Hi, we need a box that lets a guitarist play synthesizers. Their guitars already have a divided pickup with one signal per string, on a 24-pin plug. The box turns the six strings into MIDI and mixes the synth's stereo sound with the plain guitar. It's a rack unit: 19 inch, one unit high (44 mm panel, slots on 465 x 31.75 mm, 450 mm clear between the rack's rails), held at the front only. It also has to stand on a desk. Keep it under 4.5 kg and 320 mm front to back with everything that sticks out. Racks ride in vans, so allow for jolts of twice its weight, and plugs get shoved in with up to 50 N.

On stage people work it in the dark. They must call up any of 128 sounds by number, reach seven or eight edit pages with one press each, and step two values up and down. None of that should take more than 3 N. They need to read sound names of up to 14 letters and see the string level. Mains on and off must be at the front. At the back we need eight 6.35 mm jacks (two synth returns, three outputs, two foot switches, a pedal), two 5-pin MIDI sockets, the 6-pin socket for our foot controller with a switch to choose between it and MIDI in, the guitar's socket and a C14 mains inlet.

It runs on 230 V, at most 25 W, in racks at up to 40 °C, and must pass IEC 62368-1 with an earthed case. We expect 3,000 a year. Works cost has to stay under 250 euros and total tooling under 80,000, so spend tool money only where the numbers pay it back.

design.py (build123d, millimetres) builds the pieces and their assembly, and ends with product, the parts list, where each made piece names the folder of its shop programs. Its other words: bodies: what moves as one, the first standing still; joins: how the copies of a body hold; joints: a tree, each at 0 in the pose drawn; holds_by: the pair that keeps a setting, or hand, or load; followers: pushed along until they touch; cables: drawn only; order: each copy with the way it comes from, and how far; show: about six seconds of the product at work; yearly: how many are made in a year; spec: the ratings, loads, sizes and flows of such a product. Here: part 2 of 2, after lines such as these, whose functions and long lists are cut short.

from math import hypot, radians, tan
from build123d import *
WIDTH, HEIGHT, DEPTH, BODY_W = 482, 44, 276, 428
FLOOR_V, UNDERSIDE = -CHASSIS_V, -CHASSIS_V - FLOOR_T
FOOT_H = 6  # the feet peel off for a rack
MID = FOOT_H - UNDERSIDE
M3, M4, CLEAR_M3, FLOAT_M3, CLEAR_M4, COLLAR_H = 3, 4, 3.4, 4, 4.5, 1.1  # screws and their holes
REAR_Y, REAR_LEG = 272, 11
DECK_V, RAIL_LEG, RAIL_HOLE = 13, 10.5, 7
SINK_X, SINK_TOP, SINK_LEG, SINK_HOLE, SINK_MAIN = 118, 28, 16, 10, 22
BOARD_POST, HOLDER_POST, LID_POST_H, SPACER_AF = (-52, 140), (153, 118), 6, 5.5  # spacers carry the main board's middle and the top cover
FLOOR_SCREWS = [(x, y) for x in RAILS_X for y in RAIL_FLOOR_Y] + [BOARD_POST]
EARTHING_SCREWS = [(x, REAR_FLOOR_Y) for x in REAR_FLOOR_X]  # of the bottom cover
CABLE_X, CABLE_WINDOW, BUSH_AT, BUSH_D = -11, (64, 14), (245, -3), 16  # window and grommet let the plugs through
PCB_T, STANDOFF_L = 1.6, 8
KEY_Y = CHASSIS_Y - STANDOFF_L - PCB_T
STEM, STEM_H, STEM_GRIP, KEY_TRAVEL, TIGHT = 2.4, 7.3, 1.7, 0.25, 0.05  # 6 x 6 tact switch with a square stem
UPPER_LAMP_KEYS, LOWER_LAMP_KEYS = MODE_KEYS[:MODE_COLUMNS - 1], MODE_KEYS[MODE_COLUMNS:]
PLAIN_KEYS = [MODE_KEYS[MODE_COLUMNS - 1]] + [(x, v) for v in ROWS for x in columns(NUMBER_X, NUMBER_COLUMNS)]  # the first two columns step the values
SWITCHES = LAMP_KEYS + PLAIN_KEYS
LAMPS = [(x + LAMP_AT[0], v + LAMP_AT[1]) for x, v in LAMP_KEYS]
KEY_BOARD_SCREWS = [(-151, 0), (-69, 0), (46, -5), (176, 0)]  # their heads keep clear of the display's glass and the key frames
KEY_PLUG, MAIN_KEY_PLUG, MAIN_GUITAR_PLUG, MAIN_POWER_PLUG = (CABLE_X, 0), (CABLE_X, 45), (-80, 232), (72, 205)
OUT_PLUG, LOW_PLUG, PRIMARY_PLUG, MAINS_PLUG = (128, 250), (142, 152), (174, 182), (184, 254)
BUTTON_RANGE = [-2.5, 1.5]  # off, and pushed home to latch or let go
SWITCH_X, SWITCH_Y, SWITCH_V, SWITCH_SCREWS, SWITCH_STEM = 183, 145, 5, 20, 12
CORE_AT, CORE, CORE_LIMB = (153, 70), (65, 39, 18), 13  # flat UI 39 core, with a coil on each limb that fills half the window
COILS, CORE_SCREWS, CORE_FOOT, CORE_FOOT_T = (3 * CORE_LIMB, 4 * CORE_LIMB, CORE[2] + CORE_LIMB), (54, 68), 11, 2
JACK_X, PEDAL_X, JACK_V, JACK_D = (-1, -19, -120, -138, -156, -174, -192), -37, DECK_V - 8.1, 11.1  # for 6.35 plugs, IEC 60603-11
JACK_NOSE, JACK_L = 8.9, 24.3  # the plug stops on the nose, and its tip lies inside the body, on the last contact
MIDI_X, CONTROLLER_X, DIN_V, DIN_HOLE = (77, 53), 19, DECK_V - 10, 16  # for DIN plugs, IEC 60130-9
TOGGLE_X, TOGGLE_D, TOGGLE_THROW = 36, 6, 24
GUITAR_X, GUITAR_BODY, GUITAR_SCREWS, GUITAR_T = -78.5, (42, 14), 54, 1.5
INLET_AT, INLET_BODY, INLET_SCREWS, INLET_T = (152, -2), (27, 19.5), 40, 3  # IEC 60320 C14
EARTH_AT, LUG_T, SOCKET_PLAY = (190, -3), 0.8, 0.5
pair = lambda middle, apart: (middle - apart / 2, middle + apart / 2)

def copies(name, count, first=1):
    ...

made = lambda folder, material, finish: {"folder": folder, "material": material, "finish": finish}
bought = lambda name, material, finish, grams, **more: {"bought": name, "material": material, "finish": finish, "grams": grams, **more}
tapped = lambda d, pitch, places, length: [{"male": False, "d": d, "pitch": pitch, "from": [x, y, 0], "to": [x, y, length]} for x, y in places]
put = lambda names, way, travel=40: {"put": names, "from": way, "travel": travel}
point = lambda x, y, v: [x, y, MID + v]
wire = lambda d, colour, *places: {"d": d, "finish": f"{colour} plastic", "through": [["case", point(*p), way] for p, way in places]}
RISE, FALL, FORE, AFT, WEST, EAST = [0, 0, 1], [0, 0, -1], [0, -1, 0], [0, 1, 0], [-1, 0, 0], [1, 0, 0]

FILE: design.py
PAINT, KEY_COLOUR, ZINC = "#38383a paint", "#424244 plastic", "galvanised steel DX51D"
CAPS = copies("Lamp key", len(UPPER_LAMP_KEYS)) + copies("Lower lamp key", len(LOWER_LAMP_KEYS)) + copies("Key", len(PLAIN_KEYS))

STEMS, KEY_SWITCHES = copies("Key stem", len(SWITCHES)), copies("Key switch", len(SWITCHES))
FRONT_PARTS = copies("Key LED", len(LAMPS)) + ["Level meter-1", "Display-1"]
SOCKETS = copies("Jack", 7) + copies("MIDI socket", 2) + ["Pedal jack-1", "Controller socket-1"]
REGULATORS = ["Logic regulator-1", "Plus regulator-1", "Minus regulator-1"]
CLINCHED = {"Front chassis-1": copies("Clinch nut", 2) + copies("Clinch nut", 2, 5), "Side rail-1": copies("Clinch nut", 2, 3),
            "Side rail-2": copies("Clinch nut", 2, 7), "Transformer holder-1": copies("Clinch nut", 4, 9)}
FRAMES = ["Mode key frame-1", "Number key frame-1"]

NOSE = [{"male": True, "d": JACK_D, "pitch": 1.27, "from": [0, 0, 0], "to": [0, 0, JACK_NOSE]}]
STUD = [{"male": True, "d": M3, "pitch": 0.5, "from": [0, 0, 0], "to": [0, 0, -6]}]
TACT, MAINS = "tact switch 6 x 6 x 7.3, square stem, 1.6 N, self-returning", "push-push mains switch 250 V 3 A, latching, with return spring"
TOGGLE = "toggle switch SPDT, right-angle, for boards"
PLUG_V = DECK_V - 9

product = {
    "name": "Rack-mount guitar-to-MIDI converter",
    "yearly": 3000,
    "pieces": {
        "Front panel": made("front_panel", "aluminium 6063-T6", PAINT),  # masked at the countersinks, so that its screws earth it
        "Top cover": made("top_cover", "steel DC01", "#1e1e20 paint"),
        "Bottom cover": made("bottom_cover", "steel DC01", "#1e1e20 paint"),
        "Rear panel": made("rear_panel", "steel DC01", "#1e1e20 paint"),
        "Rack angle": made("rack_angle", "steel DC01", "#1e1e20 paint"),
        "Front chassis": made("front_chassis", ZINC, "zinc steel"),
        "Side rail": made("side_rail", ZINC, "zinc steel"),
        "Transformer holder": made("transformer_holder", ZINC, "zinc steel"),
        "Board bracket": made("board_bracket", ZINC, "zinc steel"),
        "Heat sink": made("heat_sink", "aluminium 5052-H32", "aluminium"),
        "Insulating sheet": made("insulating_sheet", "PC V0", "black plastic"),
        "Window": made("window", "acrylic", "#0c0c10 clear"),
        "Display mask": made("display_mask", "PC V0", "black plastic"),
        "Display cushion": made("display_cushion", "foam", "black foam"),
        "Mode key frame": made("mode_frame", "ABS", "black plastic"),
        "Number key frame": made("number_frame", "ABS", "black plastic"),
        "Lamp key": made("lamp_key", "ABS", KEY_COLOUR),
        "Lower lamp key": made("lower_lamp_key", "ABS", KEY_COLOUR),
        "Key": made("key", "ABS", KEY_COLOUR),
        "Power button": made("power_button", "ABS", KEY_COLOUR),
        "Rod joint": made("rod_joint", "PA6 V0", "white plastic"),
        "Push rod": made("push_rod", "steel C45", "zinc steel"),
        "Switch board": made("switch_board", "FR4", "black"),
        "Main board": made("main_board", "FR4", "green"),
        "Power board": made("power_board", "FR4", "green"),
        "Key switch": bought(TACT, "PA6", "black plastic", 0.2),
        "Key stem": bought(TACT, "PA6", "white plastic", 0.05),
        "Key LED": bought("LED red 3.9 x 1.8 on an 8 mm spacer, 2 V 10 mA", "PC", "red plastic", 0.2),
        "Level meter": bought("LED bar, five steps, 2 V 10 mA each", "PC", "grey plastic", 2),
        "Display": bought("fluorescent display, 16 characters of 14 segments, 24 V 0.8 W, filament 4.8 V AC", "glass", "#14201e plastic", 28),
        "Mains switch": bought(MAINS, "PBT-GF30 V0", "grey plastic", 12, threads=tapped(M3, 0.5, [(x, 0) for x in pair(0, SWITCH_SCREWS)], -2)),
        "Mains switch stem": bought(MAINS, "PBT-GF30 V0", "white plastic", 1),
        "Transformer": bought("safety isolating transformer UI 39, 230 V to 2 x 18 V and 9 V, 25 VA, with thermal fuse",
                              "steel", "blackened steel", 490),
        **{f"{name} regulator": bought(f"regulator {kind}, TO-220F", "bakelite", "black plastic", 2)
           for name, kind in (("Logic", "7805"), ("Plus", "7815"), ("Minus", "7915"))},
        "Grommet": bought(f"grommet for a {BUSH_D} hole", "rubber", "black rubber", 0.6),
        "Jack": bought("jack socket 6.35 mono, switched, for boards, as NRJ4HF", "PA6", "black plastic", 6, threads=NOSE),
        "Pedal jack": bought("jack socket 6.35 stereo, switched, for boards, as NRJ6HF", "PA6", "black plastic", 6, threads=NOSE),
        "Jack nut": bought("jack nut 7/16-20", "brass", "chrome", 1, threads=tapped(JACK_D, 1.27, [(0, 0)], 2.5)),
        "MIDI socket": bought("DIN socket, 5 pins 180 degrees, for boards", "PA6", "black plastic", 6),
        "Controller socket": bought("DIN socket, 6 pins 240 degrees, for boards", "PA6", "black plastic", 6),
        "Toggle switch": bought(TOGGLE, "PA6", "black plastic", 3),
        "Toggle lever": bought(TOGGLE, "brass", "chrome", 0.6),

        "Guitar socket": bought("panel socket, 24 pins, with flat cable", "PBT-GF30", "grey plastic", 30),
        "Mains inlet": bought("mains inlet IEC 60320 C14, 250 V 10 A", "PA6 V0", "black plastic", 12),
        "Earth lug": bought("ring terminal M4", "brass", "tin", 0.5),
        "Tooth washer": bought("tooth washer DIN 6797 A 4.3", "spring steel", "zinc steel", 0.1),
        **{f"{name} washer": bought("tooth washer DIN 6797 A 3.2", "spring steel", "zinc steel", 0.05) for name in ("Rear", "Cover", "Ground")},
        "Clinch nut": {"bought": "CLINCH M4"},
        "Panel nut": {"bought": "CLINCH M3"},
        "Earth stud": {"bought": "STUD M4x8"},
        "Earth nut": {"bought": "ISO4032 M4"},
        "Standoff": {"bought": f"STANDOFF M3x{STANDOFF_L}"},
        "Board post": bought(f"hexagon spacer M3 x {DECK_V - FLOOR_V}, tapped through", "brass", "nickel", 5,
                             threads=tapped(M3, 0.5, [(0, 0)], DECK_V - FLOOR_V)),
        "Lid post": bought(f"hexagon spacer M3 x {LID_POST_H}, with a 6 mm stud", "PA6", "black plastic", 0.2, threads=STUD),
        "Foot": {"bought": f"FOOT 20x{FOOT_H}"},
        "Panel screw": {"bought": "ISO10642 M3x6", "finish": "blackened steel"},
        **{f"{name} screw": {"bought": f"ISO7045 {size}", "finish": "blackened steel"} for size, names in {
            "M3x4": ["Switch"], "M3x6": ["Chassis", "Rear", "Socket", "Main board", "Power board", "Switch board", "Holder", "Cover"],
            "M3x8": ["Inlet", "Regulator"], "M4x6": ["Lid"], "M4x8": ["Transformer", "Angle"]}.items() for name in names},
    },
    "bodies": {
        "case": ["Front chassis-1"],
        "power": ["Power button-1", "Rod joint-1", "Push rod-1", "Rod joint-2", "Mains switch stem-1"],
        "toggle": ["Toggle lever-1"],
        **{f"key {i + 1}": [stem] + CAPS[i:i + 1] for i, stem in enumerate(STEMS)},
    },
    "joins": [
        *[[cap, stem, "press"] for cap, stem in zip(CAPS, STEMS)],  # their lips keep them from working off
        *[[part, "Switch board-1", "solder"] for part in KEY_SWITCHES + FRONT_PARTS],
        *[[part, "Main board-1", "solder"] for part in SOCKETS + ["Toggle switch-1"]],
        *[[part, "Power board-1", "solder"] for part in REGULATORS + ["Mains switch-1"]],
        *[[frame, "Switch board-1", "snap"] for frame in FRAMES],
        *[[part, "Front chassis-1", "press"] for part in copies("Standoff", 5) + copies("Panel nut", 3)],
        *[[nut, sheet, "press"] for sheet, nuts in CLINCHED.items() for nut in nuts],
        *[[foot, "Bottom cover-1", "glue"] for foot in copies("Foot", 4)],  # every glue join is an adhesive tape
        ["Power button-1", "Rod joint-1", "press"], ["Push rod-1", "Rod joint-1", "press"],  # shut in between the button's lips and the switch
        ["Push rod-1", "Rod joint-2", "press"], ["Mains switch stem-1", "Rod joint-2", "press"],
        ["Earth stud-1", "Rear panel-1", "press"],
        ["Window-1", "Front panel-1", "glue"], ["Display mask-1", "Window-1", "glue"],
        ["Display cushion-1", "Switch board-1", "glue"], ["Display-1", "Display cushion-1", "glue"],
        *[[film, cover, "glue"] for cover, first in (("Top cover-1", 1), ("Bottom cover-1", 3)) for film in copies("Insulating sheet", 2, first)],
    ],
    "joints": [
        {"name": "power", "type": "slide", "on": "case", "moves": "power", "at": point(SWITCH_X, SWITCH_Y, SWITCH_V), "axis": AFT,
         "range": BUTTON_RANGE, "holds_by": ["Mains switch stem-1", "Mains switch-1"]},
        {"name": "toggle", "type": "hinge", "on": "case", "moves": "toggle", "at": point(TOGGLE_X, REAR_Y + 1, DIN_V), "axis": WEST,
         "range": [0, TOGGLE_THROW], "holds_by": ["Toggle lever-1", "Toggle switch-1"]},
        *[{"name": f"key {i + 1}", "type": "slide", "on": "case", "moves": f"key {i + 1}", "at": point(x, KEY_Y - 3, v), "axis": AFT,
           "range": [0, KEY_TRAVEL]} for i, (x, v) in enumerate(SWITCHES)],
    ],
    "followers": [],
    "cables": [
        wire(2.2, "brown", ((INLET_AT[0] + 7, REAR_Y - 23, INLET_AT[1] - 2), FORE), ((172, 242, -8), EAST), ((MAINS_PLUG[0] + 4, MAINS_PLUG[1], PLUG_V), RISE)),
        wire(2.2, "blue", ((INLET_AT[0] - 7, REAR_Y - 23, INLET_AT[1] - 2), FORE), ((162, 241, -12), EAST), ((MAINS_PLUG[0] - 4, MAINS_PLUG[1], PLUG_V), RISE)),
        wire(2.2, "green", ((INLET_AT[0], REAR_Y - 23, INLET_AT[1] + 2), FORE), ((170, 246, -15), EAST), ((EARTH_AT[0], REAR_Y - 1.3, EARTH_AT[1] - 9), AFT)),
        wire(3.5, "white", ((CORE_AT[0] + 11, CORE_AT[1] + COILS[1] / 2, -8), AFT), ((166, 160, -11), AFT), ((*PRIMARY_PLUG, PLUG_V), RISE)),
        wire(4.5, "red", ((CORE_AT[0] - 11, CORE_AT[1] + COILS[1] / 2, -8), AFT), ((140, 138, -11), AFT), ((*LOW_PLUG, PLUG_V), RISE)),
        wire(5, "grey", ((*OUT_PLUG, PLUG_V), FALL), ((SINK_X, *BUSH_AT), WEST), ((88, 228, -8), FORE), ((*MAIN_POWER_PLUG, PLUG_V), RISE)),
        wire(5, "grey", ((GUITAR_X, REAR_Y - 15, 0), FORE), ((GUITAR_X, 242, -6), FORE), ((*MAIN_GUITAR_PLUG, PLUG_V), RISE)),
        wire(5, "grey", ((CABLE_X, KEY_Y + PCB_T + 10, 0), AFT), ((CABLE_X, 36, -5), AFT), ((*MAIN_KEY_PLUG, PLUG_V), RISE)),
    ],
    "order": [
        {"group": "main board", "steps": [
            {"put": ["Main board-1"]}, put(SOCKETS, FALL), put(["Toggle switch-1", "Toggle lever-1"], FALL),
            put(copies("Board bracket", 4), FALL), put(copies("Main board screw", 4, 7), RISE), put(["Board post-1"], FALL), put(["Lid post-1"], RISE)]},
        {"group": "supply", "steps": [
            {"put": ["Power board-1"]}, put(REGULATORS, FALL), put(["Mains switch-1", "Mains switch stem-1"], FALL),
            put(["Heat sink-1"], WEST, 60), put(copies("Regulator screw", 3), EAST, 100), put(copies("Power board screw", 2), RISE), put(["Grommet-1"], EAST, 100)]},
        {"group": "holder", "steps": [{"put": ["Transformer holder-1"]}, put(CLINCHED["Transformer holder-1"] + ["Lid post-2"], RISE)]},
        {"group": "chassis", "steps": [
            {"put": ["Front chassis-1"]}, {"put": copies("Panel nut", 3), "path": [[0, 0, -10], [0, -20, 0]]},
            put(copies("Standoff", 5), AFT), put(CLINCHED["Front chassis-1"][:2], EAST), put(CLINCHED["Front chassis-1"][2:], WEST)]},
        {"group": "left rail", "steps": [{"put": ["Side rail-1"]}, put(CLINCHED["Side rail-1"], EAST)]},
        {"group": "right rail", "steps": [{"put": ["Side rail-2"]}, put(CLINCHED["Side rail-2"], WEST)]},
        {"group": "keys", "steps": [
            {"put": ["Switch board-1"]}, *[put([switch, stem], FORE) for switch, stem in zip(KEY_SWITCHES, STEMS)],
            put(["Display cushion-1"], FORE), put(FRONT_PARTS, FORE), put(FRAMES, FORE), put(CAPS, FORE)]},
        {"group": "panel", "steps": [{"put": ["Front panel-1"]}, put(["Window-1"], AFT), put(["Display mask-1"], AFT)]},
        {"group": "lid", "steps": [{"put": ["Top cover-1"]}, put(copies("Insulating sheet", 2), FALL, 60)]},
        {"group": "floor", "steps": [{"put": ["Bottom cover-1"]}, put(copies("Insulating sheet", 2, 3), RISE), put(copies("Foot", 4), FALL)]},
        {"put": ["Rear panel-1"]}, put(["Earth stud-1"], AFT), put(["Tooth washer-1"], FORE), put(["Earth lug-1"], FORE), put(["Earth nut-1"], FORE),
        put(["Mains inlet-1"], AFT), put(copies("Inlet screw", 2), AFT),
        put(["@supply"], FORE, 280), put(copies("Rear washer", 2, 3), AFT), put(copies("Rear screw", 2, 3), AFT),
        put(["@left rail"], WEST), put(["@right rail"], EAST),
        *[put(copies(name, 2) + copies(name, 2, 5), AFT) for name in ("Rear washer", "Rear screw")], put(copies("Power board screw", 2, 3), RISE),
        {"put": ["@holder"], "path": [[0, -20, 0], [0, 0, 60]]}, put(copies("Holder screw", 4), RISE),
        put(copies("Switch screw", 2), FORE, 150),  # driven from the front, while the transformer's place is empty
        put(["Transformer-1"], FALL, 60), put(copies("Tooth washer", 4, 10), FALL), put(copies("Transformer screw", 4), FALL),
        {"put": ["Rod joint-2"], "path": [[0, -10, 0], [0, 0, -50]]}, {"put": ["Push rod-1"], "path": [[0, -7, 0], [0, 0, -50]]},
        put(["@main board"], FORE, 280), put(["Ground washer-1"], RISE), put(copies("Main board screw", 6), RISE), put(copies("Jack nut", 8), AFT),
        put(["Guitar socket-1"], AFT), put(copies("Socket screw", 2), AFT),
        put(["@chassis"], FORE), put(copies("Chassis screw", 8), FORE),
        put(["Rod joint-1"], FORE), put(["Power button-1"], FORE),
        put(["@keys"], FORE), put(copies("Switch board screw", len(KEY_BOARD_SCREWS)), FORE),
        put(["@panel"], FORE), put(copies("Panel screw", 3, 4), FALL), put(copies("Panel screw", 3), RISE),
        put(["@lid"], RISE, 60), {"put": ["@floor"], "path": [[0, 4, 0], [0, 0, -40]]},
        put(copies("Cover washer", len(EARTHING_SCREWS)), FALL), put(copies("Cover screw", len(FLOOR_SCREWS + EARTHING_SCREWS)), FALL),
        put(["Tooth washer-8"], WEST), put(["Lid screw-1"], WEST), put(["Tooth washer-9"], EAST), put(["Lid screw-2"], EAST),
        put(["Rack angle-1"], WEST), put(copies("Tooth washer", 3, 2), WEST), put(copies("Angle screw", 3), WEST),
        put(["Rack angle-2"], EAST), put(copies("Tooth washer", 3, 5), EAST), put(copies("Angle screw", 3, 4), EAST),
    ],
    "show": [
        {"move": {"power": BUTTON_RANGE[0]}, "seconds": 0.5}, {"move": {"power": BUTTON_RANGE[1]}, "seconds": 0.7},
        {"move": {"power": 0}, "light": True, "seconds": 0.8},
        *[{"move": {f"key {i}": travel}, "seconds": 0.3} for i in (1, 11, 24, 10, 18) for travel in (KEY_TRAVEL, 0)],
    ],
    # The depth is the case's, without button, jacks and toggle; the height is over the feet; the watts are the rating
    "spec": {"size": [WIDTH, DEPTH, MID + HEIGHT / 2], "grams": 4000, "volts": 230, "watts": 22, "mates": [["Front panel-1", "rack 19"]]},
}
